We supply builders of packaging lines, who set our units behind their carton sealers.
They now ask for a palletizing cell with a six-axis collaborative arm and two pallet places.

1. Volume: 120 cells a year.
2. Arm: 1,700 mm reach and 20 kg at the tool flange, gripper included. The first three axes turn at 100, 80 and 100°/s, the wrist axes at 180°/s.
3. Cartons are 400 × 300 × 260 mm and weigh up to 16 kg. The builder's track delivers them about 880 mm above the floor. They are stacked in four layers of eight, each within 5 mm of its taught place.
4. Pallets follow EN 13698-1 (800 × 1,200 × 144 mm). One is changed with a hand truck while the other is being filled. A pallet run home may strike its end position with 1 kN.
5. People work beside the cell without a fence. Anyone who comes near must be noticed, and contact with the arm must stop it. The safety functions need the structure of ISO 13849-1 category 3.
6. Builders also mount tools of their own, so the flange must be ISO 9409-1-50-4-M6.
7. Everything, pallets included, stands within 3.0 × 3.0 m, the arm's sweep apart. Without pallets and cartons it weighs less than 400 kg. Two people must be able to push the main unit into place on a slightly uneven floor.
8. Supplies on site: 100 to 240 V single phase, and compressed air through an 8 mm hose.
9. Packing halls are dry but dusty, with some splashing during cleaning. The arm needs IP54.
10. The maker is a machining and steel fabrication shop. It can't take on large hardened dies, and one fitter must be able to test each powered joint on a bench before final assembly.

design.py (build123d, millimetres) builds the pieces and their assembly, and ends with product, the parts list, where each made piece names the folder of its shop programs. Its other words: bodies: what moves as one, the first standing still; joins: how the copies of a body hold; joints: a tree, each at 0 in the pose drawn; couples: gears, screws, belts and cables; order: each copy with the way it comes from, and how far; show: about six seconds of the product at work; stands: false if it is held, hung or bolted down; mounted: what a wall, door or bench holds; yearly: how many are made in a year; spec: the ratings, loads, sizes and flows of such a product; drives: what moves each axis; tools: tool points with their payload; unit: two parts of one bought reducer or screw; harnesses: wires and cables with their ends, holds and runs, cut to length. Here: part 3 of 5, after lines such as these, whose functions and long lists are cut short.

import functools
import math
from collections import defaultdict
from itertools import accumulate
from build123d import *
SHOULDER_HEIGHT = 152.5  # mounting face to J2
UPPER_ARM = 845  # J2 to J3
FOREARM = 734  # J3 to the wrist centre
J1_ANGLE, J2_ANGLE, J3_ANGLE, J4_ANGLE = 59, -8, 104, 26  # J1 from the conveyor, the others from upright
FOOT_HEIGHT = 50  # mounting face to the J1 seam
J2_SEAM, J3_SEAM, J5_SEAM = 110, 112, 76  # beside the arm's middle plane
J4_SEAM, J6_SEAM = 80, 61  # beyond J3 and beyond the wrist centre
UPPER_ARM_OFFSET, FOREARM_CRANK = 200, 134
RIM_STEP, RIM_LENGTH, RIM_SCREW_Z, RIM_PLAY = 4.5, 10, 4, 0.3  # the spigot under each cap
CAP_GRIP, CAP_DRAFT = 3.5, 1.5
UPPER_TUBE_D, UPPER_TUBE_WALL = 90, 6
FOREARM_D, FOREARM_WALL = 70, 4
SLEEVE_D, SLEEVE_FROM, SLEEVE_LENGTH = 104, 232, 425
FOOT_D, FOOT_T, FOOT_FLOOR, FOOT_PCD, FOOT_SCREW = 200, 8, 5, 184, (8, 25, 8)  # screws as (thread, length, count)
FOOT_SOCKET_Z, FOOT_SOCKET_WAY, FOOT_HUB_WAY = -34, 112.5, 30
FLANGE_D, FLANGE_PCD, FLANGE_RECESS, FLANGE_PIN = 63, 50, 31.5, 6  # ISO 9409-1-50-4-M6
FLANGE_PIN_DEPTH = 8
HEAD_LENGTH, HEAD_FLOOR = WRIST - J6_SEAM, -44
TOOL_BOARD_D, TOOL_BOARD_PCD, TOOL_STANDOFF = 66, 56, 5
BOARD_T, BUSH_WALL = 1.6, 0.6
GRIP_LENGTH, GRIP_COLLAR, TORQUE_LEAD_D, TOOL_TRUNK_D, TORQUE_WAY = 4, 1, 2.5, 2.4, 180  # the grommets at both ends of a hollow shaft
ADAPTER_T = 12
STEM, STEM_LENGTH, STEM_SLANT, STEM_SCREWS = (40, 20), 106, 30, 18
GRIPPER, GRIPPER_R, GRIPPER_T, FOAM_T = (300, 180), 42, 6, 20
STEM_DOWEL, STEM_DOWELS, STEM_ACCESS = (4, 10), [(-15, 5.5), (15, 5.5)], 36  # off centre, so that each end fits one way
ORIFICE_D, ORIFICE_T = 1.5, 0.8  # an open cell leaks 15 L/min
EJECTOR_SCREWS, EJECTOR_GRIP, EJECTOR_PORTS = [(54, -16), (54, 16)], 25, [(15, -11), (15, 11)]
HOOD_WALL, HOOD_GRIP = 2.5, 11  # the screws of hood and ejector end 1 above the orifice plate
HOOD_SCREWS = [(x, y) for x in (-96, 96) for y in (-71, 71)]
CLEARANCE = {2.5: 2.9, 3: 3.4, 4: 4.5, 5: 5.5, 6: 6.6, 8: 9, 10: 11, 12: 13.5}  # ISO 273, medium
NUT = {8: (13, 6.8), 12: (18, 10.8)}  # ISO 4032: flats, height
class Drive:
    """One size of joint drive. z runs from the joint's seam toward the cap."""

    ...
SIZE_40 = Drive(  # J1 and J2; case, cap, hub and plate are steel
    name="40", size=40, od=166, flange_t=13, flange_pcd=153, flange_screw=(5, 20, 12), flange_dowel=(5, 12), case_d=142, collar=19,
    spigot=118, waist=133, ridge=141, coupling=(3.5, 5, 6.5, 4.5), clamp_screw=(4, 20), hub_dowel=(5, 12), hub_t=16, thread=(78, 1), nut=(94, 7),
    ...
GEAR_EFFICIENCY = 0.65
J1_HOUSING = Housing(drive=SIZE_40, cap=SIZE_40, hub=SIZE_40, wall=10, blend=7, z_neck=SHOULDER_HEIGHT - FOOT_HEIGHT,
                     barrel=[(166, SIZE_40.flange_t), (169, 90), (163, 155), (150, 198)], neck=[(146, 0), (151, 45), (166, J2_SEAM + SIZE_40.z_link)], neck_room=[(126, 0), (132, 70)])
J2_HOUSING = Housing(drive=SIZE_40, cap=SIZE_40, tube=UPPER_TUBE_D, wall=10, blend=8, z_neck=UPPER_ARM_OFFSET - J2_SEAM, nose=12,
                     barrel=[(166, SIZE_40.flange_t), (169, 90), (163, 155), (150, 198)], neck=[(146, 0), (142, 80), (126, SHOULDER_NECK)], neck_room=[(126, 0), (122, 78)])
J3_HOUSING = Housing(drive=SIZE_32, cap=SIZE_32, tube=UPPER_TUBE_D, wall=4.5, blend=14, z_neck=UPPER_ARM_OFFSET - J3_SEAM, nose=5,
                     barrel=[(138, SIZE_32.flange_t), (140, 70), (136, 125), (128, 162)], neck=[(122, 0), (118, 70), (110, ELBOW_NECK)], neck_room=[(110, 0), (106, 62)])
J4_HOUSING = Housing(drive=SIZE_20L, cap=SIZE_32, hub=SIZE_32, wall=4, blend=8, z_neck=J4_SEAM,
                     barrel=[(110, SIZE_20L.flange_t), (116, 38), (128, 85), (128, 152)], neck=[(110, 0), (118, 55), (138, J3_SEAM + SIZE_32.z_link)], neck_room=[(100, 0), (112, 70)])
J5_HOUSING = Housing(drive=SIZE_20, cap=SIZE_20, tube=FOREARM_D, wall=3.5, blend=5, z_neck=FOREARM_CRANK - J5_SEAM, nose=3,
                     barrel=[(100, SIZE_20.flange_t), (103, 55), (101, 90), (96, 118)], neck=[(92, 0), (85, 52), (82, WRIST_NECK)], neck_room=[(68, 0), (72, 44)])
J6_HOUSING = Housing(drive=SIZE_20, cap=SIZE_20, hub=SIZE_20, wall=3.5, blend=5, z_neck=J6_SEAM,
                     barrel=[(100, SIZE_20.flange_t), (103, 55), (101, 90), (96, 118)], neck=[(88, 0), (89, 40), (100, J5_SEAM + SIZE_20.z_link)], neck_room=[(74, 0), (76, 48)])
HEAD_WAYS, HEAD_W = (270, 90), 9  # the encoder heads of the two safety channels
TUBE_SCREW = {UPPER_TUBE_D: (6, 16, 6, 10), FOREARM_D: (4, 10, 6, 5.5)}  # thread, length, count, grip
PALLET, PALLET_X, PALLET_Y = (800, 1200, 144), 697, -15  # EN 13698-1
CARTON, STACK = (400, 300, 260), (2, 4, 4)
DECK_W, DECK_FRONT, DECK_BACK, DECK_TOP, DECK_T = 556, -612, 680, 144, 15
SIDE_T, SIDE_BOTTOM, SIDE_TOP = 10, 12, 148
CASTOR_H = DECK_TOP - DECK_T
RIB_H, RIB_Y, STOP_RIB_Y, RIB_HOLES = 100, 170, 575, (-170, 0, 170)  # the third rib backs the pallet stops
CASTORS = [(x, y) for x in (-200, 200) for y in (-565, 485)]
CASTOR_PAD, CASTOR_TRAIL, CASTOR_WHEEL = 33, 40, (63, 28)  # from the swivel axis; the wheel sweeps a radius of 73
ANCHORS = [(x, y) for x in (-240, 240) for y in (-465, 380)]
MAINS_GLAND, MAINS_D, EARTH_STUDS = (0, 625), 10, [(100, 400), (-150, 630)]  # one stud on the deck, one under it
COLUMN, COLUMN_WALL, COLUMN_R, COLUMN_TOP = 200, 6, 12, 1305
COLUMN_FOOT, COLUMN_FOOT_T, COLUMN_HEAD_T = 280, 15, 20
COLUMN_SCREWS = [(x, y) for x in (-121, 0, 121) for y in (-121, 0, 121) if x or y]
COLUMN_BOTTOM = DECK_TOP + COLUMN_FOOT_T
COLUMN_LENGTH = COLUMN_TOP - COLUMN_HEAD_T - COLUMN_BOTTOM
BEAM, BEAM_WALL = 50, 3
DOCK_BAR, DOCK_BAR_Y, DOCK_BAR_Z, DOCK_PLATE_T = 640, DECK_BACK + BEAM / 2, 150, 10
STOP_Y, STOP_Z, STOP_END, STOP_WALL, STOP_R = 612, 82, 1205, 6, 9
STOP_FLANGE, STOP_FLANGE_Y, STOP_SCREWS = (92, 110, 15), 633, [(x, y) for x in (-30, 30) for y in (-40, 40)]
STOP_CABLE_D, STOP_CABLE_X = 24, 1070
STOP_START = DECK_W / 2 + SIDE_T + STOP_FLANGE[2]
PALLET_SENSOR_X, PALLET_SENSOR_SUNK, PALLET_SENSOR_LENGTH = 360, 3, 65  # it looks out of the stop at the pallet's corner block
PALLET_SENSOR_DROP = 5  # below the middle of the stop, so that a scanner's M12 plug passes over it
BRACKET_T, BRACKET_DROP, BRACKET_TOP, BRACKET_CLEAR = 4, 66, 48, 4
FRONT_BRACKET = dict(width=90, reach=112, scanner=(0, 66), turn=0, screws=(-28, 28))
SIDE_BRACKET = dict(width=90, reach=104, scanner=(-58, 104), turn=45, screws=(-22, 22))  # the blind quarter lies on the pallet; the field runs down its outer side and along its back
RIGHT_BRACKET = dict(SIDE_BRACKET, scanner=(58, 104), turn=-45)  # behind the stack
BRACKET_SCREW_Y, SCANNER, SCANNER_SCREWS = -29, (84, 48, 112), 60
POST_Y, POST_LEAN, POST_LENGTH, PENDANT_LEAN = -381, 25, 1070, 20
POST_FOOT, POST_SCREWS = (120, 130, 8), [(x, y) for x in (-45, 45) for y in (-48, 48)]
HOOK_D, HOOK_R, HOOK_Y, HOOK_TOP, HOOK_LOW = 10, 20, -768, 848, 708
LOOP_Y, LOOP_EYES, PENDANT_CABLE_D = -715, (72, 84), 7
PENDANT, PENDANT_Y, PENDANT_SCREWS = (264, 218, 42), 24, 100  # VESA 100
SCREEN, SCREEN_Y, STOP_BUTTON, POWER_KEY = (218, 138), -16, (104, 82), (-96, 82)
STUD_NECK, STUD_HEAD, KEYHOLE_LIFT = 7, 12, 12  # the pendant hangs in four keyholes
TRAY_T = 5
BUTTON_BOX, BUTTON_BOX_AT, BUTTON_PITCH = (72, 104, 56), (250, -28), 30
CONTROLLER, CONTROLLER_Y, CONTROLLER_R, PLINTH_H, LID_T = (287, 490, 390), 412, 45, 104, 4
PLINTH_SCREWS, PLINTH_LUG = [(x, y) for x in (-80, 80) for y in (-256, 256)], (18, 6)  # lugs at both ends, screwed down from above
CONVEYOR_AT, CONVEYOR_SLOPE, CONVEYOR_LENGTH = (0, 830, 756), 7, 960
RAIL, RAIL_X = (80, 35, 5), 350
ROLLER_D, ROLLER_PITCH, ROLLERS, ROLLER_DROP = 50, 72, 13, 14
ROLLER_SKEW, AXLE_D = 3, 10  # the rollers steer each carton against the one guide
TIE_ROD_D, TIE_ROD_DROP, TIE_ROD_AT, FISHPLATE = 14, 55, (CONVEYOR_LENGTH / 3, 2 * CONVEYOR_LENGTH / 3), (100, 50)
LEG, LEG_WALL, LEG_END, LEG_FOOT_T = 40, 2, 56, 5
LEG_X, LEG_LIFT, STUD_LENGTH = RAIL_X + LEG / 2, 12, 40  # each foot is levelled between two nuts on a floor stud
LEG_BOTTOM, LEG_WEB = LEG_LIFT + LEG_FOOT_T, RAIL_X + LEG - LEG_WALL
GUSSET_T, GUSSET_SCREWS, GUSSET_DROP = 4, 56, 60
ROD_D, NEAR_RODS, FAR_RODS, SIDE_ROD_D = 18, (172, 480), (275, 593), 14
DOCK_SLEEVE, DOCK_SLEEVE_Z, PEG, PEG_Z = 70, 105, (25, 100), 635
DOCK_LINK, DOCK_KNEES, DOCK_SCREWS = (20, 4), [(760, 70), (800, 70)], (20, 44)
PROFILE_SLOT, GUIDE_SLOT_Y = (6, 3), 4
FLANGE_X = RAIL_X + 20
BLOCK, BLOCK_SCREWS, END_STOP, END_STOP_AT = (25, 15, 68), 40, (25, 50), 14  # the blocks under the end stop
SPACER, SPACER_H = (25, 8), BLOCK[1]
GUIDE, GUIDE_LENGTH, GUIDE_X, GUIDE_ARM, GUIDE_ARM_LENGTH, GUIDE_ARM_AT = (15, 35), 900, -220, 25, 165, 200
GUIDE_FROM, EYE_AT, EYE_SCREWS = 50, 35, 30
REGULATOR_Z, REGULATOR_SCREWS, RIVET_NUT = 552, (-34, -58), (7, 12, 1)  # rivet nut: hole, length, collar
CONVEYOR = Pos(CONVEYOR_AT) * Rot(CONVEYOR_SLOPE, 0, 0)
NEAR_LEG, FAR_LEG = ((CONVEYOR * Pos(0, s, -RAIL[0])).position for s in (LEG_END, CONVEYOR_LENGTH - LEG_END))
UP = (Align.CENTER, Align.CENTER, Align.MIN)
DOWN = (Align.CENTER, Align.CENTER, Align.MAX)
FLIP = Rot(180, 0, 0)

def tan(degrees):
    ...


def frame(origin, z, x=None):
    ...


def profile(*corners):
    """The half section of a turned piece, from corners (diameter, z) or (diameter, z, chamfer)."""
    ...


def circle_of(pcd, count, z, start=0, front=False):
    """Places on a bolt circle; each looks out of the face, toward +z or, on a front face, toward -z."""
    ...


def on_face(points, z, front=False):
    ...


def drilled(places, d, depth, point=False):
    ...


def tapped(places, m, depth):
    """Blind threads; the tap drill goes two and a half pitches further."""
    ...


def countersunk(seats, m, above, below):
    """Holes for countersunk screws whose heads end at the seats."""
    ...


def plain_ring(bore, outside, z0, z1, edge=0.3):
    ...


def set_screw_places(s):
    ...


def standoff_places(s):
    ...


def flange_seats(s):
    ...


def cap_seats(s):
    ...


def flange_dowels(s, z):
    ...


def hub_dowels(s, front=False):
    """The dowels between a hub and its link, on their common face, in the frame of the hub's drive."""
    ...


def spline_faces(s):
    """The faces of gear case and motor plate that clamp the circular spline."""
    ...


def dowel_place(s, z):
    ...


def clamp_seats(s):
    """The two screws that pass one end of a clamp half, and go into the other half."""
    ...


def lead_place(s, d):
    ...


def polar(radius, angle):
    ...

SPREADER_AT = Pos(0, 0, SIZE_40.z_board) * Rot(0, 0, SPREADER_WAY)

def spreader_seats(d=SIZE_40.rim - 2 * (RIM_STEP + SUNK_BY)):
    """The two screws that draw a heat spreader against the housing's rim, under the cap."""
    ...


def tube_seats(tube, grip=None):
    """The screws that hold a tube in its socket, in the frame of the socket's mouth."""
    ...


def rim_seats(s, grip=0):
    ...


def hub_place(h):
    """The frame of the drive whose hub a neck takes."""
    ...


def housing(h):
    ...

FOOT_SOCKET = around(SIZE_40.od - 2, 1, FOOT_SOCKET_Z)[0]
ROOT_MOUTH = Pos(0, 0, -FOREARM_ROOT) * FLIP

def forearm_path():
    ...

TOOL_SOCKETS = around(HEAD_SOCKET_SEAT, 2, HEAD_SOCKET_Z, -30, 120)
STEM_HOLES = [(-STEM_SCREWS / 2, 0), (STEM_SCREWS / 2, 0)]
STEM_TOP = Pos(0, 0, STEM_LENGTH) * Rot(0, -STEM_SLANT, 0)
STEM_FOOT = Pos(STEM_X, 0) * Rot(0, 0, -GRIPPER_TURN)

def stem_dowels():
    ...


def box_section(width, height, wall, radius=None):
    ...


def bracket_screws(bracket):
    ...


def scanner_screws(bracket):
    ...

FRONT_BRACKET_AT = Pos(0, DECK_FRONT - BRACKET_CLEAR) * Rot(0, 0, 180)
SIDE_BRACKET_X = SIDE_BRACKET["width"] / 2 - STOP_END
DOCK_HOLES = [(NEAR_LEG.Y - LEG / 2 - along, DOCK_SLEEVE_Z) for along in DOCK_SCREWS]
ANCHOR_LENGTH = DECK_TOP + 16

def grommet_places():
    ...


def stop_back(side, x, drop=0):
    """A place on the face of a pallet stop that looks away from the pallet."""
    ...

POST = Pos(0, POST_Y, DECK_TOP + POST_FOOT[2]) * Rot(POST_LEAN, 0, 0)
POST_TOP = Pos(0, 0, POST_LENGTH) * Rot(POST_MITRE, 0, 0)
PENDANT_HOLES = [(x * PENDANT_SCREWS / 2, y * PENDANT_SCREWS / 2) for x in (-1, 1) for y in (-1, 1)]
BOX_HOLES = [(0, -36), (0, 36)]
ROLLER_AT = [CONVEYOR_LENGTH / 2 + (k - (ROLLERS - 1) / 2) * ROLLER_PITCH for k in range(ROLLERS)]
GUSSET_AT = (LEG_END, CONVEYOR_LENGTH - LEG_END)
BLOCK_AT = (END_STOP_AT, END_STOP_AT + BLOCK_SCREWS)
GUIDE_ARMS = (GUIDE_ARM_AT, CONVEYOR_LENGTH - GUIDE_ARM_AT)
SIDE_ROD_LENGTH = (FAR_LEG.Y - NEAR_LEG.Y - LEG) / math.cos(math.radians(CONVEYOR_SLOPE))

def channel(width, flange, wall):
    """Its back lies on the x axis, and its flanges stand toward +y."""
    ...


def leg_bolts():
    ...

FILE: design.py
def round_tube(outside, wall, length):
    with BuildPart() as tube:
        with BuildSketch():
            Circle(outside / 2)
            Circle(outside / 2 - wall, mode=Mode.SUBTRACT)
        extrude(amount=length)
    return tube.part


def make_cross_brace():
    return round_tube(ROD_D, LEG_WALL, 2 * LEG_WEB)


def make_peg():
    return round_tube(PEG[0], LEG_WALL, PEG[1])


def make_peg_plug():
    bore = PEG[0] - 2 * LEG_WALL
    ribs = [corner for z in (-11, -8, -5) for corner in ((bore - 1.5, z), (bore + 0.8, z + 1.5), (bore + 0.8, z + 2), (bore - 1.5, z + 2))]
    with BuildPart() as plug:
        revolve(profile((0, -11), *ribs, (bore - 1.5, 0), (PEG[0], 0), (PEG[0], 3, 1.5), (0, 3)))
    return plug.part


def make_rivet_nut(m):
    hole, length, collar = RIVET_NUT
    with BuildPart() as nut:
        revolve(profile((m, collar), (2 * m, collar), (2 * m, 0), (hole, 0), (hole, -LEG_WALL), (hole + 2, -LEG_WALL), (hole + 2, -LEG_WALL - 1),
                        (hole, -LEG_WALL - 1), (hole, collar - length, 0.5), (m, collar - length)))
    return nut.part


def make_side_brace():
    with BuildPart() as brace:
        with BuildSketch():
            Circle(SIDE_ROD_D / 2)
            Circle(SIDE_ROD_D / 2 - LEG_WALL, mode=Mode.SUBTRACT)
        extrude(amount=SIDE_ROD_LENGTH + LEG, both=True)
        split(bisect_by=Plane(Rot(-CONVEYOR_SLOPE, 0, 0)))
        split(bisect_by=Plane(Pos(0, 0, SIDE_ROD_LENGTH) * Rot(-CONVEYOR_SLOPE, 0, 0)), keep=Keep.BOTTOM)
    return brace.part


def dock_nut_places():
    return [frame((LEG / 2, 0, along), (1, 0, 0)) for along in DOCK_SCREWS]


def make_dock_sleeve():
    with BuildPart() as sleeve:
        extrude(box_section(LEG, LEG, LEG_WALL), DOCK_SLEEVE)
        drilled(dock_nut_places(), RIVET_NUT[0], LEG_WALL)
    return sleeve.part


def make_sleeve_plug():
    bore = LEG - 2 * LEG_WALL
    with BuildPart() as plug:
        with BuildSketch():
            RectangleRounded(LEG, LEG, 2 * LEG_WALL)
        extrude(amount=4)
        extrude(box_section(bore - 1.5, bore - 1.5, 1.5), -11)
        for z in (-10, -7, -4):
            extrude(Pos(0, 0, z) * box_section(bore + 0.6, bore + 0.6, 2, LEG_WALL + 0.3), 1)
    return plug.part


def make_gusset():
    """Welded to a leg and bolted to the rail; the origin lies between its bolts."""
    half = GUSSET_SCREWS / 2 + 16
    with BuildPart() as gusset:
        with BuildSketch():
            Polygon((-half, 15), (-half, -25), (-28, -105), (4, -105), (half, -25), (half, 15), align=None)
            fillet(vertices(), 5)
        extrude(amount=GUSSET_T)
        drilled(on_face([(-GUSSET_SCREWS / 2, 0), (GUSSET_SCREWS / 2, 0)], GUSSET_T), CLEARANCE[8], GUSSET_T)
    return gusset.part


def make_rail():
    """A channel along z, with x up and its flanges toward +y."""
    height, flange, wall = RAIL
    with BuildPart() as rail:
        extrude(channel(height, flange, wall), CONVEYOR_LENGTH)
        drilled([frame((height / 2 - ROLLER_DROP, 0, s - (RAIL_X + wall / 2) * tan(ROLLER_SKEW)), (0, -1, 0)) for s in ROLLER_AT], AXLE_D + 0.4, wall)
        web = [(TIE_ROD_DROP, s) for s in TIE_ROD_AT] + [(GUSSET_DROP, s + side * GUSSET_SCREWS / 2) for s in GUSSET_AT for side in (-1, 1)]
        drilled([frame((height / 2 - drop, 0, s), (0, -1, 0)) for drop, s in web], CLEARANCE[8], wall)
        drilled([frame((height / 2, FLANGE_X - RAIL_X, s), (1, 0, 0)) for s in (*BLOCK_AT, *GUIDE_ARMS, *(CONVEYOR_LENGTH - s for s in BLOCK_AT))], CLEARANCE[8], wall)
    return rail.part


def make_fishplate():
    """Lies in the rail's end under the gusset's bolts; its slots take the bolts of a further section. The origin lies between the bolts."""
    length, height = FISHPLATE
    with BuildPart() as plate:
        with BuildSketch():
            with Locations((0, 13)):
                RectangleRounded(length, height, 4)
            with GridLocations(GUSSET_SCREWS, 1, 2, 1):
                Circle(CLEARANCE[8] / 2, mode=Mode.SUBTRACT)
                with Locations((0, 24)):
                    SlotOverall(24, CLEARANCE[8], mode=Mode.SUBTRACT)
        extrude(amount=GUSSET_T)
    return plate.part


def make_tie_rod():
    with BuildPart() as rod:
        Cylinder(TIE_ROD_D / 2, 2 * RAIL_X)
        tapped([Pos(0, 0, RAIL_X), Pos(0, 0, -RAIL_X) * FLIP], 8, 13)
    return rod.part


def make_roller_axle():
    """Its sprung ends stand in the rails' holes."""
    with BuildPart() as axle:
        Cylinder(7, 2 * RAIL_X)
        Cylinder(AXLE_D / 2, 2 * (RAIL_X + RAIL[2] + 3))
    return axle.part


def make_roller_shell():
    return plain_ring(14.1, ROLLER_D, 6 - RAIL_X, RAIL_X - 6, 2)


def make_spacer():
    return round_tube(*SPACER, SPACER_H)


def make_stop_block():
    """Lifts the end stop over the rollers, and leads a carton's knock into the rail."""
    with BuildPart() as block:
        Box(*BLOCK, align=UP)
        drilled([frame((0, BLOCK[1] / 2, s), (0, 1, 0)) for s in BLOCK_AT], CLEARANCE[8], BLOCK[1])
    return block.part


def make_end_stop():
    width, height = END_STOP
    with BuildPart() as stop:
        with BuildSketch():
            Rectangle(width, height)
            with GridLocations(width, 1, 2, 1):
                Rectangle(2 * PROFILE_SLOT[1], PROFILE_SLOT[0], mode=Mode.SUBTRACT)
        extrude(amount=RAIL_X + RAIL[1], both=True)
        drilled([frame((0, height / 2, side * FLANGE_X), (0, 1, 0)) for side in (-1, 1)], CLEARANCE[8], height)
    return stop.part


def make_guide_arm():
    with BuildPart() as arm:
        Box(GUIDE_ARM, GUIDE_ARM, GUIDE_ARM_LENGTH, align=UP)
        drilled(frame((0, GUIDE_ARM / 2, FLANGE_X + GUIDE_X - GUIDE[0]), (0, 1, 0)), CLEARANCE[8], GUIDE_ARM)
        tapped(FLIP, 6, 14)
    return arm.part


def make_side_guide():
    thick, height = GUIDE
    with BuildPart() as guide:
        with BuildSketch():
            Rectangle(thick, height)
            with Locations((thick / 2, GUIDE_SLOT_Y)):
                Rectangle(2 * PROFILE_SLOT[1], PROFILE_SLOT[0], mode=Mode.SUBTRACT)
        extrude(amount=GUIDE_LENGTH)
        countersunk([frame((1 - thick / 2, (GUIDE_ARM - height) / 2, s - GUIDE_FROM), (-1, 0, 0)) for s in GUIDE_ARMS], 6, 2, thick)
        tapped([frame((0, height / 2, EYE_AT + side * EYE_SCREWS / 2), (0, 1, 0)) for side in (-1, 1)], 4, 10)
    return guide.part


def make_photo_eye():
    with BuildPart() as eye:
        with BuildSketch():
            RectangleRounded(24, 60, 4)
        extrude(amount=28)
        with Locations(frame((12, 0, 15), (1, 0, 0))):
            Cylinder(8, 2, align=DOWN, mode=Mode.SUBTRACT)  # lens
        drilled(on_face([(5, -EYE_SCREWS / 2), (5, EYE_SCREWS / 2)], 28), CLEARANCE[4], 28)
    return eye.part


def make_regulator_body():
    """Its back plate lies on x = 0, and the body stands toward -x."""
    with BuildPart() as body:
        with Locations((-1.5, 0, -24)):
            Box(3, 32, 88)
        with Locations((-25, 0, 0)):
            Box(44, 40, 40)
        with Locations(frame((-47, 0, 0), (-1, 0, 0))):
            Cylinder(8, 10, align=UP)
        drilled([frame((-3, 0, z), (-1, 0, 0)) for z in REGULATOR_SCREWS], CLEARANCE[5], 3)
    return body.part


def make_regulator_knob():
    with BuildPart() as knob:
        revolve(profile((0, 0), (26, 0), (26, 10), (36, 10), (34, 54, 3), (0, 54)))
    return knob.part


def make_regulator_gauge():
    with BuildPart() as gauge:
        revolve(profile((0, 0), (42, 0, 4), (42, 22, 1), (37, 22), (37, 20), (0, 20)))
    return gauge.part


# ================================================================ what the cell works on
def make_pallet():
    """EN 13698-1: three runners, nine blocks, three bearers and five deck boards."""
    (width, length, height), board, wide, narrow = PALLET, 22, 145, 100
    runners = [((narrow - width) / 2, narrow), (0, wide), ((width - narrow) / 2, narrow)]
    with BuildPart() as pallet:
        for x, across in runners:
            with Locations((x, 0)):
                Box(across, length, board, align=UP)
                with Locations((0, 0, board)), GridLocations(1, (length - wide) / 2 - 1, 1, 3):
                    Box(across - 2, wide, height - 3 * board, align=UP)
        with Locations((0, 0, height - 2 * board)), GridLocations(1, (length - wide) / 2, 1, 3):
            Box(width, wide, board, align=UP)
        for x, across in [(0, wide), *((side * x, across) for side in (-1, 1) for x, across in (((width - wide) / 4, narrow), ((width - wide) / 2, wide)))]:
            with Locations((x, 0, height - board)):
                Box(across, length, board, align=UP)
            with Locations((x, 0, height)), GridLocations(1, (length - wide) / 2, 1, 3), PolarLocations(narrow / 3, 3):
                Cylinder(4, 2, mode=Mode.SUBTRACT)  # sunk nail heads
        with Locations((0, 0, height / 2)), GridLocations(width, length, 2, 2):
            Box(24, 24, height, rotation=(0, 0, 45), mode=Mode.SUBTRACT)
    return pallet.part


def make_carton():
    length, width, height = CARTON
    with BuildPart() as carton:
        Box(length - 2, width - 2, height, align=UP)
        chamfer(carton.edges(), 3)
        with Locations((0, 0, height)):
            Box(length, 2, 1, mode=Mode.SUBTRACT)  # the taped seam between the flaps
    return carton.part


# ================================================================ the arm's frames; in each, z runs along the link and y toward the shoulder's cap
def wrist_bend():
    """The J5 angle that leaves the flange at the stem's slant, so that the gripper is level."""
    pitch, roll = math.radians(J2_ANGLE + J3_ANGLE), math.radians(J4_ANGLE)
    a, b = math.sin(pitch) * math.cos(roll), -math.cos(pitch)
    return math.degrees(math.asin(math.cos(math.radians(STEM_SLANT)) / math.hypot(a, b)) - math.atan2(b, a))


def point(place, x=0, y=0, z=0):
    return [round(v, 4) for v in (place * Pos(x, y, z)).position]


def way(place, x=0, y=0, z=1):
    return [round(v, 7) for v in ((place * Pos(x, y, z)).position - place.position).normalized()]


J5_ANGLE = wrist_bend()
LINK_1 = Pos(0, 0, COLUMN_TOP + SHOULDER_HEIGHT) * Rot(0, 0, 90 + J1_ANGLE)
LINK_2 = LINK_1 * Rot(0, J2_ANGLE, 0)
LINK_3 = LINK_2 * Pos(0, 0, UPPER_ARM) * Rot(0, J3_ANGLE, 0)
LINK_4 = LINK_3 * Rot(0, 0, -J4_ANGLE)
LINK_5 = LINK_4 * Pos(0, 0, FOREARM) * Rot(0, J5_ANGLE, 0)
J6_ANGLE = -math.degrees(math.atan2(way(LINK_5, 0, 1, 0)[2], way(LINK_5, 1, 0, 0)[2]))
LINK_6 = LINK_5 * Rot(0, 0, -J6_ANGLE)


class Joint:
    """One axis: where its housing and its output lie, and the bodies that they belong to."""

    def __init__(self, name, housing, case, output, fixed, turning, angle, limit, speed, ratio):
        self.name, self.housing, self.drive, self.case, self.output = name, housing, housing.drive, case, output
        self.fixed, self.turning, self.rotor, self.angle, self.limit, self.speed = fixed, turning, f"{name} rotor", angle, limit, speed
        self.ratio, self.gear, self.peak, self.copy = ratio, f"{self.drive.size} i{ratio}", self.drive.gear_peaks[ratio], {}
        self.rated = min(self.drive.gear_nm, math.floor(self.drive.motor_nm * ratio * GEAR_EFFICIENCY))


CASE_1 = LINK_1 * frame((0, 0, -J1_HOUSING.z_neck), (0, 0, 1), (0, 1, 0))
CASE_2 = LINK_2 * frame((0, J2_SEAM, 0), (0, 1, 0), (0, 0, 1))
CASE_3 = LINK_2 * frame((0, J3_SEAM, UPPER_ARM), (0, 1, 0), (0, 0, -1))
CASE_4 = LINK_3 * frame((0, 0, J4_SEAM), (0, 0, -1), (0, 1, 0))
CASE_5 = LINK_4 * frame((0, J5_SEAM, FOREARM), (0, 1, 0), (0, 0, -1))
CASE_6 = LINK_5 * frame((0, 0, J6_SEAM), (0, 0, -1), (0, 1, 0))
FOOT_AT = Pos(0, 0, COLUMN_TOP + FOOT_HEIGHT) * Rot(0, 0, FOOT_SOCKET_WAY)
J1 = Joint("J1", J1_HOUSING, CASE_1, FOOT_AT * Rot(0, 0, FOOT_HUB_WAY), "shoulder", "cell", J1_ANGLE, 360, 100, 120)
J2 = Joint("J2", J2_HOUSING, CASE_2, CASE_1 * hub_place(J1_HOUSING), "upper arm", "shoulder", J2_ANGLE, 125, 80, 160)

J3 = Joint("J3", J3_HOUSING, CASE_3, CASE_4 * hub_place(J4_HOUSING), "upper arm", "elbow", J3_ANGLE, 160, 100, 160)
J4 = Joint("J4", J4_HOUSING, CASE_4, LINK_4 * frame((0, 0, J4_SEAM), (0, 0, -1), (0, 1, 0)), "elbow", "forearm", J4_ANGLE, 360, 180, 160)
J5 = Joint("J5", J5_HOUSING, CASE_5, CASE_6 * hub_place(J6_HOUSING), "forearm", "wrist", J5_ANGLE, 360, 180, 160)
J6 = Joint("J6", J6_HOUSING, CASE_6, LINK_6 * frame((0, 0, J6_SEAM), (0, 0, -1), (1, 0, 0)), "wrist", "tool", J6_ANGLE, 360, 180, 160)
AXES = (J1, J2, J3, J4, J5, J6)
CHAIN = ("cell", "shoulder", "upper arm", "elbow", "forearm", "wrist", "tool")
UPPER_TUBE = LINK_2 * Pos(0, UPPER_ARM_OFFSET)
ADAPTER = J6.output * Pos(0, 0, -HEAD_LENGTH - ADAPTER_T)
STEM_AT = ADAPTER * STEM_TOP.inverse()
HAND = STEM_AT * STEM_FOOT.inverse()
SUCTION_FACE = Pos(0, 0, -GRIPPER_T - ORIFICE_T - FOAM_T)
TRAY = POST * POST_TOP

# ================================================================ where each copy lies, and the order in which they go together
PLACES, JOINS, ORDER = defaultdict(list), [], []
BODIES = defaultdict(list, {body: [] for body in CHAIN})


def copy_of(piece, body, place):
    PLACES[piece].append(place)
    BODIES[body].append(f"{piece}-{len(PLACES[piece])}")
    return BODIES[body][-1]


def join(kind, base, *others):
    JOINS.extend([other, base, kind] for other in others)


class Bench:
    """A list of assembly steps: a group that is built aside, or the cell itself. Places and directions are given in its frame."""

    def __init__(self, name=None, body="cell", at=Location()):
        self.name, self.body, self.at, self.steps = name, body, at, [] if name else ORDER

    def step(self, copies, come, travel, **more):
        self.steps.append({"put": copies, **({"from": way(self.at, *come), "travel": travel} if come else {}), **more})
        return copies

    def put(self, piece, place=Location(), come=None, travel=60, body=None, **more):
        return self.step([copy_of(piece, body or self.body, self.at * place)], come, travel, **more)[0]

    def put_all(self, piece, places, come, travel=60, body=None):
        return self.step([copy_of(piece, body or self.body, self.at * place) for place in places], come, travel)

    def put_unit(self, parts, come, travel=60):
        """The parts of one bought unit, each as (piece, place) or (piece, place, body)."""
        return self.step([copy_of(part[0], part[2] if part[2:] else self.body, self.at * part[1]) for part in parts], come, travel)

    def put_group(self, group, come=None, travel=200, **more):
        ORDER.append({"group": group.name, "steps": group.steps})
        self.step([f"@{group.name}"], come, travel, **more)

    def fasten(self, piece, seats, travel, body=None):
        """Fasteners, each from the side that its seat faces; those that face alike go in one step."""
        alike = defaultdict(list)
        for seat in seats:
            alike[tuple(way(seat))].append(seat)
        return [copy for come, places in alike.items() for copy in self.put_all(piece, places, come, travel, body)]

    def screw(self, size, seats, body=None, kind="Cap"):
        """Cap screws are class 12.9. Every screw goes in with medium thread locker, which also seals the holes that are tapped through; so do ring nuts and dowels, but not the pull dowel in the tool flange.
        Screws that touch ABS or PC, which the liquid would crack, have a nylon patch instead."""
        return self.fasten(f"{kind} screw M{size[0]}x{size[1]}", seats, size[1] + 2, body)


ABOVE, BELOW = (0, 0, 1), (0, 0, -1)


def build_motor(j):
    s, n = j.drive, j.drive.size
    spindle = Bench(f"{j.name} rotor", j.rotor, j.case)
    shaft = spindle.put(f"Rotor shaft {n}")
    j.copy["rotor"] = spindle.put(f"Motor rotor {n}", come=BELOW, travel=100)
    join("glue", shaft, j.copy["rotor"])
    outer_rings = []
    for z, come in ((s.z_plate + s.plate_length - s.ball_w, BELOW), (s.z_wall, ABOVE)):
        inner, outer = spindle.put_unit([(f"Rotor bearing inner {s.shaft}", Pos(0, 0, z)), (f"Rotor bearing outer {s.shaft}", Pos(0, 0, z), j.fixed)], come)
        join("press", shaft, inner)
        outer_rings.append(outer)
    motor = Bench(f"{j.name} motor", j.fixed, j.case)
    j.copy["motor case"] = motor.put(f"Motor case {n}")
    j.copy["stator"], _, j.copy["winding"] = motor.put_unit([(f"Stator stack {n}", Location()), (f"Stator winding {n}", Pos(0, 0, s.z_stack - s.winding)),
                                                            (f"Stator winding {n}", Pos(0, 0, s.z_stack + s.stack))], BELOW, 80)
    join("glue", j.copy["motor case"], j.copy["stator"])
    join("glue", j.copy["motor case"], *motor.fasten(f"Lead bush {n}", [lead_place(s, s.can_d)], 10))
    motor.put(f"Wave spring {s.shaft}", Pos(0, 0, s.z_wall + s.ball_w), BELOW, 80)
    motor.put_group(spindle, BELOW, 120)
    plate = motor.put(f"Motor plate {n}", come=BELOW)
    join("glue", plate, outer_rings[0])
    join("press", plate, motor.put(f"Shaft seal {s.shaft}", Pos(0, 0, s.z_plate + s.inner_seal_w) * FLIP, BELOW))
    put_spline_seal(motor, j, spline_faces(s)[1])
    j.copy["generator"] = motor.put(f"Wave generator {j.gear}", come=BELOW, body=j.rotor)
    motor.screw(s.set_screw, set_screw_places(s), j.rotor, "Set")
    j.copy["brake"], _, brake_hub = motor.put_unit([(f"Brake body {n}", Location()), (f"Brake disc {n}", Location(), j.rotor), (f"Brake hub {n}", Location(), j.rotor)], ABOVE)
    join("press", shaft, j.copy["generator"], brake_hub)
    motor.screw(s.brake_screw, circle_of(s.brake_pcd, s.brake_screw[2], s.z_brake)[1:])  # the first follows with the tie mount
    j.copy["encoder hub"] = motor.put(f"Encoder hub {s.shaft}", Pos(0, 0, s.z_back), ABOVE, body=j.rotor)
    join("glue", j.copy["encoder hub"], shaft, motor.put(f"Motor encoder ring {s.shaft}", Pos(0, 0, s.z_brake + 1), ABOVE, body=j.rotor))
    return motor


def gauge_turn(j):
    """The gauges lie on spokes; the one nearest to the way of their leads carries the amplifier."""
    x, y, _ = way(j.output.inverse() * j.case, *polar(1, TORQUE_WAY), 0)
    step = 360 / j.drive.spokes
    return Rot(0, 0, step * round(math.degrees(math.atan2(y, x)) / step))


def grip_places(j):
    """The wire grips in the torque sensor and in the board."""
    s = j.drive
    return j.output * gauge_turn(j) * Pos(0, 0, s.z_sensor) * FLIP, j.case * Pos(0, 0, s.z_board + BOARD_T) * Rot(0, 0, TORQUE_WAY)


def put_grip(bench, j, kind, place):
    return bench.fasten(f"Tool {kind.lower()} grip" if j is J6 else f"{kind} grip {j.drive.size}", [bench.at.inverse() * place], 20, j.turning if kind == "Wire" else j.fixed)[0]


def put_spline_seal(bench, j, face):
    """Grease keeps the ring in its groove."""
    bench.fasten(f"Spline seal {j.drive.size}", [bench.at.inverse() * j.case * face * Pos(0, 0, -j.drive.spline_groove[1] / 2)], 140, j.fixed)


def build_output(j):
    s, n, still = j.drive, j.drive.name, j.output.inverse() * j.case
    cover = Bench(f"{j.name} sealed cap", j.fixed, j.case)
    join("press", cover.put(f"Bearing cap {n}"), cover.put(f"Output seal {n}", come=BELOW))
    sensor = Bench(f"{j.name} sensor", j.turning, j.output)
    j.copy["sensor"] = sensor.put(f"Torque sensor {s.size}")
    j.copy["bridge"] = sensor.put(f"Strain gauge bridge {s.size}", gauge_turn(j), BELOW)
    sensor.put(f"Stem seal {s.size}", Pos(0, 0, s.z_stem_groove + s.groove_w / 2), ABOVE)
    hub = Bench(f"{j.name} pinned hub", j.turning, j.output)  # its dowels are pressed in while its back lies on an anvil
    j.copy["hub"] = hub.put(f"Output hub {n}")
    join("press", j.copy["hub"], hub.put("Dowel {}x{}".format(*s.dowel), dowel_place(s, s.z_sensor + s.sensor_t + s.dowel[1] / 2)[0], BELOW))
    join("press", j.copy["hub"], *hub.fasten("Dowel {}x{}".format(*s.hub_dowel), [seat * Pos(0, 0, -s.hub_dowel[1] / 2) for seat in hub_dowels(s, front=True)], 30))
    front = Bench(f"{j.name} output", j.turning, j.output)
    j.copy["gear case"] = front.put(f"Gear case {n}", still, body=j.fixed)
    inner, _ = front.put_unit([(f"Output bearing inner {n}", Pos(0, 0, s.cap_t)), (f"Output bearing outer {n}", Pos(0, 0, s.cap_t), j.fixed)], BELOW)
    front.put_group(cover, BELOW, 40)
    front.screw(s.cap_screw, [still * seat for seat in cap_seats(s)], j.fixed)
    front.put_group(hub, BELOW, 60)
    join("press", j.copy["hub"], inner)
    front.put(f"Ring nut {n}", Pos(0, 0, s.z_nut), ABOVE)
    front.put_group(sensor, BELOW, 80)
    front.screw(s.sensor_screw, circle_of(s.sensor_pcd, s.sensor_screw[2], s.z_sensor, front=True))
    j.copy["flexspline"] = front.put(f"Flexspline {j.gear}", come=ABOVE)
    front.screw(s.boss_screw, circle_of(s.boss_pcd, s.boss_screw[2], s.z_boss + s.boss[2]))
    j.copy["tube"] = front.put(f"Cable tube {s.size}", come=ABOVE, travel=100)
    join("glue", j.copy["sensor"], j.copy["bridge"], j.copy["tube"])
    put_spline_seal(front, j, spline_faces(s)[0])
    front.put(f"Circular spline {j.gear}", still, ABOVE, 140, j.fixed)
    return front


def build_drive(j):
    """The whole cartridge with the trunk through its shaft, which is run in and calibrated before it enters its housing."""
    s = j.drive
    drive = Bench(f"{j.name} drive", j.fixed, j.case)
    drive.put_group(build_output(j))
    drive.put_group(build_motor(j), ABOVE, 150)
    drive.screw(s.spline_screw, circle_of(s.spline_pcd, s.spline_screw[2], s.case_top))
    j.copy["tie mount"] = drive.put(f"Tie mount {s.shaft}", Pos(s.brake_pcd / 2, 0, s.z_brake), ABOVE)
    drive.screw(s.brake_screw, [Pos(s.brake_pcd / 2, 0, s.z_brake + s.tie_t)])
    join("press", j.copy["encoder hub"], drive.put(f"Tube seal {s.shaft}", Pos(0, 0, s.z_tube_bearing) * FLIP, ABOVE, body=j.rotor))
    inner, outer = drive.put_unit([(f"Tube bearing {ring} {s.shaft}", Pos(0, 0, s.z_tube_bearing), body) for ring, body in (("inner", j.turning), ("outer", j.rotor))], ABOVE)
    join("glue", j.copy["encoder hub"], outer)
    join("glue", j.copy["tube"], inner, drive.put(f"Output encoder ring {s.shaft}", Pos(0, 0, s.z_ring), ABOVE, body=j.turning))
    drive.fasten(f"Standoff M3x{s.standoff}", standoff_places(s), 20)
    board = Bench(f"{j.name} board", j.fixed, j.case * Pos(0, 0, s.z_board))
    j.copy["board"] = board.put(f"Drive board {s.size}")
    join("solder", j.copy["board"], *board.put_all(f"Encoder head {s.shaft}", [Rot(0, 0, turn) for turn in HEAD_WAYS], BELOW))
    drive.put_group(board, ABOVE, 40)
    j.copy["last"] = drive.screw((3, 6), circle_of(s.brake_pcd, 3, s.z_board + BOARD_T, 60))[-1]
    for kind, place, how, seat in zip(("Wire", "Board"), grip_places(j), ("press", "snap"), ("sensor", "board")):  # round the wires, which are threaded by now
        j.copy[f"{seat} grip"] = put_grip(drive, j, kind, place)
        join(how, j.copy[seat], j.copy[f"{seat} grip"])
    drive.put(f"Case seal {s.name}", Pos(0, 0, s.z_groove + s.groove_w / 2), ABOVE, 200)
    return drive


def housed(j):
    """Slides a cartridge onto the dowels of its housing, which lies on the bench, and screws it fast."""
    s, bench = j.drive, Bench(f"{j.name} joint", j.fixed, j.case)
    j.copy["housing"] = bench.put(f"{j.name} housing")
    join("press", j.copy["housing"], *bench.put_all("Dowel {}x{}".format(*s.flange_dowel), flange_dowels(s, s.flange_t + s.flange_dowel[1] / 2), BELOW))
    bench.put_group(build_drive(j), BELOW, 220)
    bench.screw(s.flange_screw, flange_seats(s))
    seal_hub(bench, j)
    if s is SIZE_40:
        sink = Bench(f"{j.name} heat spreader", j.fixed, j.case * SPREADER_AT)
        join("glue", sink.put("Heat spreader"), sink.put("Gap pad", come=BELOW))
        bench.put_group(sink, ABOVE, 40)
        bench.screw((3, 10), spreader_seats(), kind="Countersunk")
    return bench


def seal_hub(bench, j):
    s = j.drive
    bench.put(f"Hub seal {s.name}", Pos(0, 0, s.z_hub_groove + s.groove_w / 2), BELOW, 30, j.turning)


def couple(cell, j, link):
    """Clamps a link to a hub, and stretches the band over the clamp."""
    s, sides = j.drive, (j.output, j.output * Rot(0, 0, 180))
    halves = [cell.put(f"Clamp half {s.name}", side, way(side, 0, 1, 0), s.od / 2, j.turning) for side in sides]
    cell.screw(s.clamp_screw, [side * seat for side in sides for seat in clamp_seats(s)], j.turning)
    j.copy["band"] = cell.put(f"Band {s.name}", j.output * Pos(0, 0, s.z_link), body=j.turning, in_place="opened")
    for flange in (j.copy["hub"], link):
        join("clamp", flange, *halves)
    join("press", halves[0], j.copy["band"])


def pin_tube(bench, tube, mouth, body):
    bench.screw(TUBE_SCREW[tube], [mouth * seat for seat in tube_seats(tube)], body, "Countersunk")


def strap_places():
    """Three straps on the forearm, with their eyes on its top."""
    path = forearm_path()
    return [LINK_4 * frame(path @ t, path % t, (-1, 0, 0)) * Rot(0, 0, 50) for t in (0.09, 0.39, 0.74)]


def build_arm(cell):
    foot = Bench("foot", at=FOOT_AT)
    foot.put("Foot")
    foot.fasten("Arm socket", [FOOT_SOCKET], 40)
    join("press", "Column head-1", *cell.put_all("Dowel 6x16", [FOOT_AT * place for place in circle_of(FOOT_PCD, 2, -FOOT_HEIGHT - 8, 90)], ABOVE))
    cell.put_group(foot, ABOVE)
    cell.screw(FOOT_SCREW, [FOOT_AT * seat for seat in circle_of(FOOT_PCD, FOOT_SCREW[2], FOOT_T - FOOT_HEIGHT, 22.5)])
    cell.put_group(housed(J1), ABOVE)
    couple(cell, J1, "Foot-1")
    cell.fasten("Arm plug", [FOOT_AT * FOOT_SOCKET], 20)
    cell.put_group(housed(J2), way(CASE_2))
    couple(cell, J2, J1.copy["housing"])

    tube = cell.put("Upper tube", UPPER_TUBE, way(LINK_2), body="upper arm")
    pin_tube(cell, UPPER_TUBE_D, CASE_2 * J2_HOUSING.mouth, "upper arm")
    join("press", tube, cell.put("Sleeve", UPPER_TUBE * Pos(0, 0, SLEEVE_FROM), way(LINK_2), 600, "upper arm"))
    cell.put_group(housed(J3), way(LINK_2))
    pin_tube(cell, UPPER_TUBE_D, CASE_3 * J3_HOUSING.mouth, "upper arm")
    join("glue", tube, J2.copy["housing"], J3.copy["housing"])
    cell.put_group(housed(J4), way(CASE_3, z=-1))
    couple(cell, J3, J4.copy["housing"])

    link = Bench("forearm", "forearm")
    root = link.put("Forearm root", J4.output)
    forearm = link.put("Forearm", LINK_4, way(LINK_4))
    pin_tube(link, FOREARM_D, J4.output * ROOT_MOUTH, "forearm")
    link.put_group(housed(J5), way(LINK_4))
    pin_tube(link, FOREARM_D, CASE_5 * J5_HOUSING.mouth, "forearm")
    join("glue", forearm, root, J5.copy["housing"])
    cell.put_group(link, way(LINK_4))
    couple(cell, J4, root)
    cell.put_group(housed(J6), way(CASE_5, z=-1))
    couple(cell, J5, J6.copy["housing"])

    head = Bench("tool head", "tool", J6.output)
    join("press", head.put("Tool head"), head.put("Pull dowel 6x16", Pos(FLANGE_PCD / 2, 0, FLANGE_PIN_DEPTH - 1 - HEAD_LENGTH) * FLIP, BELOW))
    head.fasten(f"Standoff M3x{TOOL_STANDOFF}", circle_of(TOOL_BOARD_PCD, 2, HEAD_FLOOR, 90), 60)
    head.put("Tool board", Pos(0, 0, HEAD_FLOOR + TOOL_STANDOFF), ABOVE)
    head.screw((3, 5), circle_of(TOOL_BOARD_PCD, 2, HEAD_FLOOR + TOOL_STANDOFF + BOARD_T, 90))
    head.fasten("Tool socket", TOOL_SOCKETS, 20)
    cell.put_group(head, way(LINK_6))
    couple(cell, J6, "Tool head-1")
    for j in AXES:
        rim = j.case * Pos(0, 0, j.housing.z_rim)
        seal = cell.put(f"Cap seal {j.housing.cap.size}", rim * Pos(0, 0, RIM_LENGTH - Drive.groove_w + Drive.cord / 2), way(rim), body=j.fixed)
        join("press", j.copy["housing"], seal)  # stretched onto its step
        cell.put(f"Cap {j.housing.cap.size}", rim, way(rim), body=j.fixed)
        cell.screw((3, 8), [rim * seat for seat in rim_seats(j.housing.cap, CAP_GRIP)], j.fixed, "Countersunk")
    join("tie", forearm, *(cell.put("Hose strap", place, body="forearm", in_place="wound") for place in strap_places()))  # closed by hook and loop


def build_gripper(cell):
    mount = Bench("gripper mount", "tool", ADAPTER)
    stem = mount.put("Gripper stem", STEM_TOP.inverse())
    join("press", stem, *mount.fasten("Dowel {}x{}".format(*STEM_DOWEL), [STEM_TOP.inverse() * place * Pos(0, 0, -STEM_DOWEL[1] / 2) for place in stem_dowels()], 20))
    mount.put("Gripper adapter", come=ABOVE)
    mount.screw((6, 20), on_face(STEM_HOLES, ADAPTER_T - 3))
    cell.put_group(mount, way(LINK_6), 40)
    cell.screw((6, 20), [ADAPTER * seat for seat in circle_of(FLANGE_PCD, 4, 0, 45, front=True)], "tool")
    hand = Bench("gripper", "tool", HAND)
    plate = hand.put("Gripper plate")
    join("glue", hand.put("Orifice plate", Pos(0, 0, -GRIPPER_T - ORIFICE_T), BELOW), plate, hand.put("Gripper foam", SUCTION_FACE, BELOW))
    hand.put("Ejector", come=ABOVE)
    hand.screw((4, 30), on_face(EJECTOR_SCREWS, EJECTOR_GRIP))
    hand.put("Gripper hood", come=ABOVE, travel=80)
    hand.screw((4, 16), on_face(HOOD_SCREWS, HOOD_GRIP), kind="Button")
    cell.put_group(hand, BELOW, 80)
    cell.screw((8, 20), [STEM_AT * seat for seat in on_face(STEM_HOLES, -GRIPPER_T, front=True)], "tool")


def sideways(x, y, z, side=1):
    """A frame whose z points along +x or -x, and whose y points up."""
    return frame((x, y, z), (side, 0, 0), (0, side, 0))


SCANNERS = {"Front": (FRONT_BRACKET, Pos(0, 0, DECK_TOP) * FRONT_BRACKET_AT),
            "Side": (SIDE_BRACKET, Pos(SIDE_BRACKET_X, STOP_Y - BRACKET_SCREW_Y, STOP_Z + BEAM / 2)),
            "Right": (RIGHT_BRACKET, Pos(-SIDE_BRACKET_X, STOP_Y - BRACKET_SCREW_Y, STOP_Z + BEAM / 2))}
PALLET_SENSORS = [frame((side * PALLET_SENSOR_X, STOP_Y + BEAM / 2, STOP_Z - PALLET_SENSOR_DROP), (0, 1, 0)) for side in (-1, 1)]
EARTH_AT = [Pos(*EARTH_STUDS[0], DECK_TOP), Pos(*EARTH_STUDS[1], CASTOR_H) * FLIP]
CONTROLLER_AT = Pos(0, CONTROLLER_Y, DECK_TOP)
GLAND_AT = Pos(*MAINS_GLAND, CASTOR_H) * FLIP


def scanner_place(name):
    bracket, place = SCANNERS[name]
    return place * Pos(*bracket["scanner"], BRACKET_T - BRACKET_DROP) * Rot(0, 0, bracket["turn"])


def build_base(cell):
    base = Bench("base")
    deck = base.put("Deck", Pos(0, 0, CASTOR_H))
    ribs = base.put_all("Rib", [Pos(0, y + SIDE_T / 2, CASTOR_H - RIB_H / 2) * Rot(90, 0, 0) for y in (-RIB_Y, RIB_Y, STOP_RIB_Y)], BELOW)
    sides = [base.put("Side plate", sideways(x, 0, 0), (side, 0, 0)) for side, x in ((-1, -DECK_W / 2 - SIDE_T), (1, DECK_W / 2))]
    bar = base.put("Dock bar", sideways(-DOCK_BAR / 2, DOCK_BAR_Y, DOCK_BAR_Z), (0, 1, 0))
    join("weld", deck, *ribs, *sides, bar)  # MAG fillets
    join("weld", bar, *base.fasten("Dock plate", [sideways(side * DOCK_BAR / 2, DOCK_BAR_Y, DOCK_BAR_Z, side) for side in (-1, 1)], 30))
    for side in sides:
        join("weld", side, *ribs)
    for x, y in CASTORS:
        swivel = Pos(x, y) * Rot(0, 0, 180 * (x < 0))
        base.put_unit([("Castor body", swivel), ("Castor pad", swivel * Pos(CASTOR_PAD, 0))], BELOW, 150)
    base.fasten("Earth stud", EARTH_AT, 20)
    base.fasten("Mains gland", [GLAND_AT], 20)
    cell.put_group(base)
    for seat in on_face(ANCHORS, CASTOR_H, front=True):  # through the hand holes, once the base is level; each rod is screwed down through its nut
        cell.put("Nut M12", seat, path=[[0, 0, -5], [math.copysign(80, seat.position.X), 0, 0]])
        cell.put("Floor anchor", Pos(seat.position.X, seat.position.Y, ANCHOR_LENGTH), ABOVE, 170)
    cell.fasten("Nut M12", on_face(ANCHORS, DECK_TOP), 30)
    cell.put_unit([("Controller plinth", CONTROLLER_AT), ("Controller case", CONTROLLER_AT * Pos(0, 0, PLINTH_H)), ("Controller lid", CONTROLLER_AT * Pos(0, 0, CONTROLLER[2] - LID_T))], ABOVE)
    cell.screw((6, 20), [CONTROLLER_AT * seat for seat in on_face(PLINTH_SCREWS, PLINTH_LUG[1])])

    column = Bench("column", at=Pos(0, 0, COLUMN_BOTTOM))
    join("weld", column.put("Column tube"), column.put("Column foot", Pos(0, 0, -COLUMN_FOOT_T), BELOW), column.put("Column head", Pos(0, 0, COLUMN_LENGTH), ABOVE))  # MAG
    join("snap", "Column tube-1", *column.fasten("Column grommet", grommet_places(), 20))
    cell.put_group(column, ABOVE)
    cell.screw((12, 30), on_face(COLUMN_SCREWS, COLUMN_BOTTOM))

    for side, name in ((-1, "left"), (1, "right")):
        stop = Bench(f"{name} pallet stop", at=sideways(side * STOP_START, STOP_Y, STOP_Z, side))
        flange = Rot(0, 0, 90 - 90 * side) * Pos(STOP_FLANGE_Y - STOP_Y, 0, -STOP_FLANGE[2])
        beam = stop.put("Pallet stop" if side < 0 else "Right pallet stop")
        join("weld", beam, stop.put("Stop flange", flange, BELOW))  # MAG
        join("snap", beam, *stop.fasten("Stop grommet", [stop_back(side, STOP_CABLE_X)], 20))
        cell.put_group(stop, (side, 0, 0))
        cell.screw((10, 25), [stop.at * flange * seat for seat in on_face(STOP_SCREWS, STOP_FLANGE[2])])
    cell.fasten("Pallet sensor", PALLET_SENSORS, BEAM)
    for name, (bracket, place) in SCANNERS.items():
        scanner = Bench(f"{name.lower()} scanner")
        scanner.put(f"{name} scanner bracket", place)
        scanner.put_unit([("Scanner body", scanner_place(name)), ("Scanner head", scanner_place(name))], ABOVE, 100)
        scanner.screw((5, 10), [place * seat for seat in on_face(scanner_screws(bracket), -BRACKET_DROP, front=True)])
        cell.put_group(scanner, ABOVE)
        cell.fasten("Knob screw" if bracket is FRONT_BRACKET else "Button screw M6x10", [place * seat for seat in on_face(bracket_screws(bracket), BRACKET_T)], 15)


PENDANT_AT = TRAY * Pos(0, PENDANT_Y, TRAY_T)
BOX_AT = TRAY * Pos(*BUTTON_BOX_AT, TRAY_T)
LOOP_AT = Pos((BEAM + HOOK_D) / 2, LOOP_Y, HOOK_LOW) * Rot(90, 0, 0)


def build_controls(cell):
    post = Bench("post")
    join("weld", post.put("Post", POST), post.put("Post foot", Pos(0, POST_Y, DECK_TOP), BELOW), post.put("Pendant tray", TRAY, way(TRAY)),
         post.put("Cable hook", Pos((BEAM + HOOK_D) / 2, 0), (1, 0, 0)))  # MAG
    cell.put_group(post, ABOVE)
    cell.screw((8, 20), [Pos(0, POST_Y) * seat for seat in on_face(POST_SCREWS, DECK_TOP + POST_FOOT[2])])
    join("tie", "Cable hook-1", cell.put("Cable strap", LOOP_AT, in_place="wound"))  # closed by hook and loop
    pendant = Bench("pendant", at=PENDANT_AT)
    case, *_ = pendant.put_unit([("Pendant case", Location()), ("Pendant screen", Pos(0, SCREEN_Y, PENDANT[2] - 3)), ("Emergency stop", Pos(*STOP_BUTTON, PENDANT[2]))], None)
    studs = pendant.fasten("Pendant stud", on_face(PENDANT_HOLES, 0, front=True), 12)
    cell.put_group(pendant, path=[[KEYHOLE_LIFT * v for v in way(TRAY, 0, 1, 0)], [30 * v for v in way(TRAY)]])
    join("rests", "Pendant tray-1", case, *studs)
    cell.put_unit([("Button box", BOX_AT), *(("Push button", BOX_AT * Pos(0, k * BUTTON_PITCH, BUTTON_BOX[2])) for k in (-1, 0, 1))], way(TRAY))
    cell.screw((4, 12), [BOX_AT * seat for seat in on_face(BOX_HOLES, -TRAY_T, front=True)])


REGULATOR_AT = Pos(-LEG_X - LEG / 2 - RIVET_NUT[2], NEAR_LEG.Y, REGULATOR_Z)
EYE = CONVEYOR * Pos(GUIDE_X - GUIDE[0] / 2 - 5, GUIDE_FROM + EYE_AT, SPACER_H + GUIDE[1])
ROLLER_PLACES = [Pos(0, s, -ROLLER_DROP) * Rot(0, 0, -ROLLER_SKEW) * sideways(0, 0, 0) for s in ROLLER_AT]
FEET = [(side * LEG_X, spot.Y) for side in (-1, 1) for spot in (NEAR_LEG, FAR_LEG)]
LINK_X = RAIL_X - RIVET_NUT[2] - DOCK_LINK[1]


def sleeve_place(side):
    return frame((side * LEG_X, NEAR_LEG.Y - LEG / 2, DOCK_SLEEVE_Z), (0, -1, 0), (-side, 0, 0))


def dock_conveyor(cell):
    thick = DOCK_LINK[1]
    for k, side in enumerate((-1, 1), 1):
        join("stake", f"Dock sleeve-{k}", *cell.fasten("Rivet nut M5", [sleeve_place(side) * place for place in dock_nut_places()], 15))
        join("press", f"Dock sleeve-{k}", *cell.fasten("Sleeve plug", [sleeve_place(side) * Pos(0, 0, DOCK_SLEEVE)], 15))
        cell.put("Dock link", sideways(side * (LINK_X + thick / 2) - thick / 2, 0, 0), ABOVE, 40)
        cell.screw((5, 16), [sideways(side * LINK_X, y, z, -side) for y, z in DOCK_HOLES])
        cell.put("Spacer", sideways(side * LINK_X, DOCK_BAR_Y, DOCK_BAR_Z, -side), ABOVE)
        cell.screw((8, 30), [sideways(side * (LINK_X + thick), DOCK_BAR_Y, DOCK_BAR_Z, side)])

def build_conveyor(cell):
    stand, legs = Bench("conveyor stand"), {}
    for side in (-1, 1):  # MAG fillets throughout
        x, outward = side * LEG_X, (side, 0, 0)
        near_at, far_at = (Pos(side * (RAIL_X + LEG), spot.Y, LEG_BOTTOM) * Rot(0, 0, 90 * side) for spot in (NEAR_LEG, FAR_LEG))
        near = stand.put("Short leg", near_at, outward if legs else None)
        brace = stand.put("Side brace", Pos(x, NEAR_LEG.Y + LEG / 2, DOCK_SLEEVE_Z) * Rot(CONVEYOR_SLOPE - 90, 0, 0), outward)
        far = stand.put("Tall leg", far_at, outward)
        join("weld", brace, near, far)
        insert = stand.put("Leg insert", far_at * Pos(0, LEG_WALL), (-side, 0, 0))
        stand.screw((8, 16), [far_at * seat for seat in leg_bolts()], kind="Button")
        stand.fasten("Nut M8", [far_at * seat * Pos(0, 0, -2 * LEG_WALL) * FLIP for seat in leg_bolts()], LEG)
        join("weld", near, stand.put("Dock sleeve", sleeve_place(side), (0, -1, 0)))
        for leg, shank, spot, s, heights in ((near, near, NEAR_LEG, GUSSET_AT[0], NEAR_RODS), (far, insert, FAR_LEG, GUSSET_AT[1], FAR_RODS)):
            foot = stand.put("Leg foot", Pos(x, spot.Y, LEG_LIFT), BELOW)
            gusset = stand.put("Gusset", CONVEYOR * sideways(side * (RAIL_X - GUSSET_T / 2) - GUSSET_T / 2, s, -GUSSET_DROP), (-side, 0, 0))
            if s not in legs:
                legs[s] = stand.put_all("Cross brace", [sideways(-LEG_WEB, spot.Y, z) for z in heights], (1, 0, 0))
            join("weld", leg, gusset, *legs[s])
            join("weld", shank, foot)
    join("weld", near, stand.put("Peg", sideways(LEG_X + LEG / 2, NEAR_LEG.Y, PEG_Z), (1, 0, 0)))

    track = Bench("conveyor", at=CONVEYOR)
    track.put_group(stand)
    for side in (-1, 1):
        if side > 0:
            for k, place in enumerate(ROLLER_PLACES, 1):
                track.put_unit([("Roller axle", place), ("Roller shell", place, f"roller {k}")], way(place), 20)
            track.put_all("Tie rod", [sideways(0, s, -TIE_ROD_DROP) for s in TIE_ROD_AT], BELOW)
        track.put("Rail", frame((side * RAIL_X, CONVEYOR_LENGTH * (side < 0), -RAIL[0] / 2), (0, side, 0), (0, 0, 1)), way(ROLLER_PLACES[0], z=side))
        track.fasten("Fishplate", [sideways(side * (RAIL_X + RAIL[2]), s, -GUSSET_DROP, side) for s in GUSSET_AT], 40)
        bolts = [s + k * GUSSET_SCREWS / 2 for s in GUSSET_AT for k in (-1, 1)]
        track.screw((8, 25), [sideways(side * (RAIL_X + RAIL[2] + GUSSET_T), s, -GUSSET_DROP, side) for s in bolts], kind="Button")
        track.fasten("Nut M8", [sideways(side * (RAIL_X - GUSSET_T), s, -GUSSET_DROP, -side) for s in bolts], 20)
    track.screw((8, 16), [sideways(side * (RAIL_X + RAIL[2]), s, -TIE_ROD_DROP, side) for side in (-1, 1) for s in TIE_ROD_AT], kind="Button")
    stop_posts, heels = ([(-FLANGE_X, s), (FLANGE_X, s)] for s in BLOCK_AT)
    arm_posts = [(-FLANGE_X, s) for s in GUIDE_ARMS]
    track.put_all("Stop block", [frame((x, 0, SPACER_H / 2), (0, 1, 0), (-1, 0, 0)) for x, _ in heels], ABOVE)
    track.screw((8, 30), on_face(heels, SPACER_H))
    track.put_all("Spacer", on_face(arm_posts, 0), ABOVE)
    track.put("End stop", sideways(0, END_STOP_AT, SPACER_H + END_STOP[1] / 2), ABOVE)
    track.put_all("Guide arm", [sideways(GUIDE_X - GUIDE[0], s, SPACER_H + GUIDE_ARM / 2, -1) for s in GUIDE_ARMS], ABOVE)
    track.screw((8, 80), on_face(stop_posts, SPACER_H + END_STOP[1]))
    track.screw((8, 55), on_face(arm_posts, SPACER_H + GUIDE_ARM))
    for seat in on_face(stop_posts + heels + arm_posts, -RAIL[2], front=True):
        track.put("Nut M8", seat, path=[[14 * v for v in way(CONVEYOR, z=-1)], [math.copysign(60, seat.position.X), 0, 0]])
    track.put("Side guide", frame((GUIDE_X - GUIDE[0] / 2, GUIDE_FROM, SPACER_H + GUIDE[1] / 2), (0, 1, 0), (-1, 0, 0)), (1, 0, 0))
    track.screw((6, 25), [sideways(GUIDE_X - 1, s, SPACER_H + GUIDE_ARM / 2) for s in GUIDE_ARMS], kind="Countersunk")
    cell.put_group(track, (0, 1, 0))
    cell.put_all("Floor stud", on_face(FEET, STUD_LENGTH), ABOVE, 30)
    cell.put_all("Nut M12", on_face(FEET, LEG_LIFT - NUT[12][1]), BELOW, 30)
    for seat in on_face(FEET, LEG_BOTTOM):
        cell.put("Nut M12", seat, path=[[0, 0, 30], [-math.copysign(LEG, seat.position.X), 0, 0]])
    cell.put("Photo eye", EYE, way(EYE))
    cell.screw((4, 35), [EYE * Pos(5, side * EYE_SCREWS / 2, 28) for side in (-1, 1)])
    join("press", "Peg-1", *cell.fasten("Peg plug", [sideways(LEG_X + LEG / 2 + PEG[1], NEAR_LEG.Y, PEG_Z)], 15))
    join("stake", "Short leg-1", *cell.fasten("Rivet nut M5", [REGULATOR_AT * sideways(RIVET_NUT[2], 0, z, -1) for z in REGULATOR_SCREWS], 15))
    cell.put_unit([("Regulator body", REGULATOR_AT), ("Regulator knob", REGULATOR_AT * Pos(-25, 0, 20)), ("Regulator gauge", REGULATOR_AT * sideways(-57, 0, 0, -1))], (-1, 0, 0))
    cell.screw((5, 16), [REGULATOR_AT * sideways(-3, 0, z, -1) for z in REGULATOR_SCREWS])


def load_cell(cell):
    _, full = cell.put_all("Pallet", [Pos(-PALLET_X, PALLET_Y), Pos(PALLET_X, PALLET_Y)], (0, -1, 0), 1300)
    under = [full] * (STACK[0] * STACK[1])
    for layer in range(STACK[2]):
        spots = GridLocations(CARTON[0], CARTON[1], STACK[0], STACK[1]).locations
        cartons = cell.put_all("Carton", [Pos(PALLET_X + 12, PALLET_Y, PALLET[2] + layer * CARTON[2]) * spot for spot in spots], ABOVE)
        JOINS.extend([upper, lower, "rests"] for upper, lower in zip(cartons, under))
        under = cartons
    cell.put("Carton", CONVEYOR * Pos(GUIDE_X + CARTON[1] / 2, END_STOP_AT + END_STOP[0] / 2 + CARTON[0] / 2 - 1, ROLLER_D / 2 - ROLLER_DROP) * Rot(0, 0, 90), way(CONVEYOR), 100)
    cell.put("Carton", HAND * SUCTION_FACE * Pos(0, 0, -CARTON[2]), BELOW, body="tool")


CELL = Bench()
for stage in (build_base, build_arm, build_gripper, build_controls, build_conveyor, dock_conveyor, load_cell):
    stage(CELL)
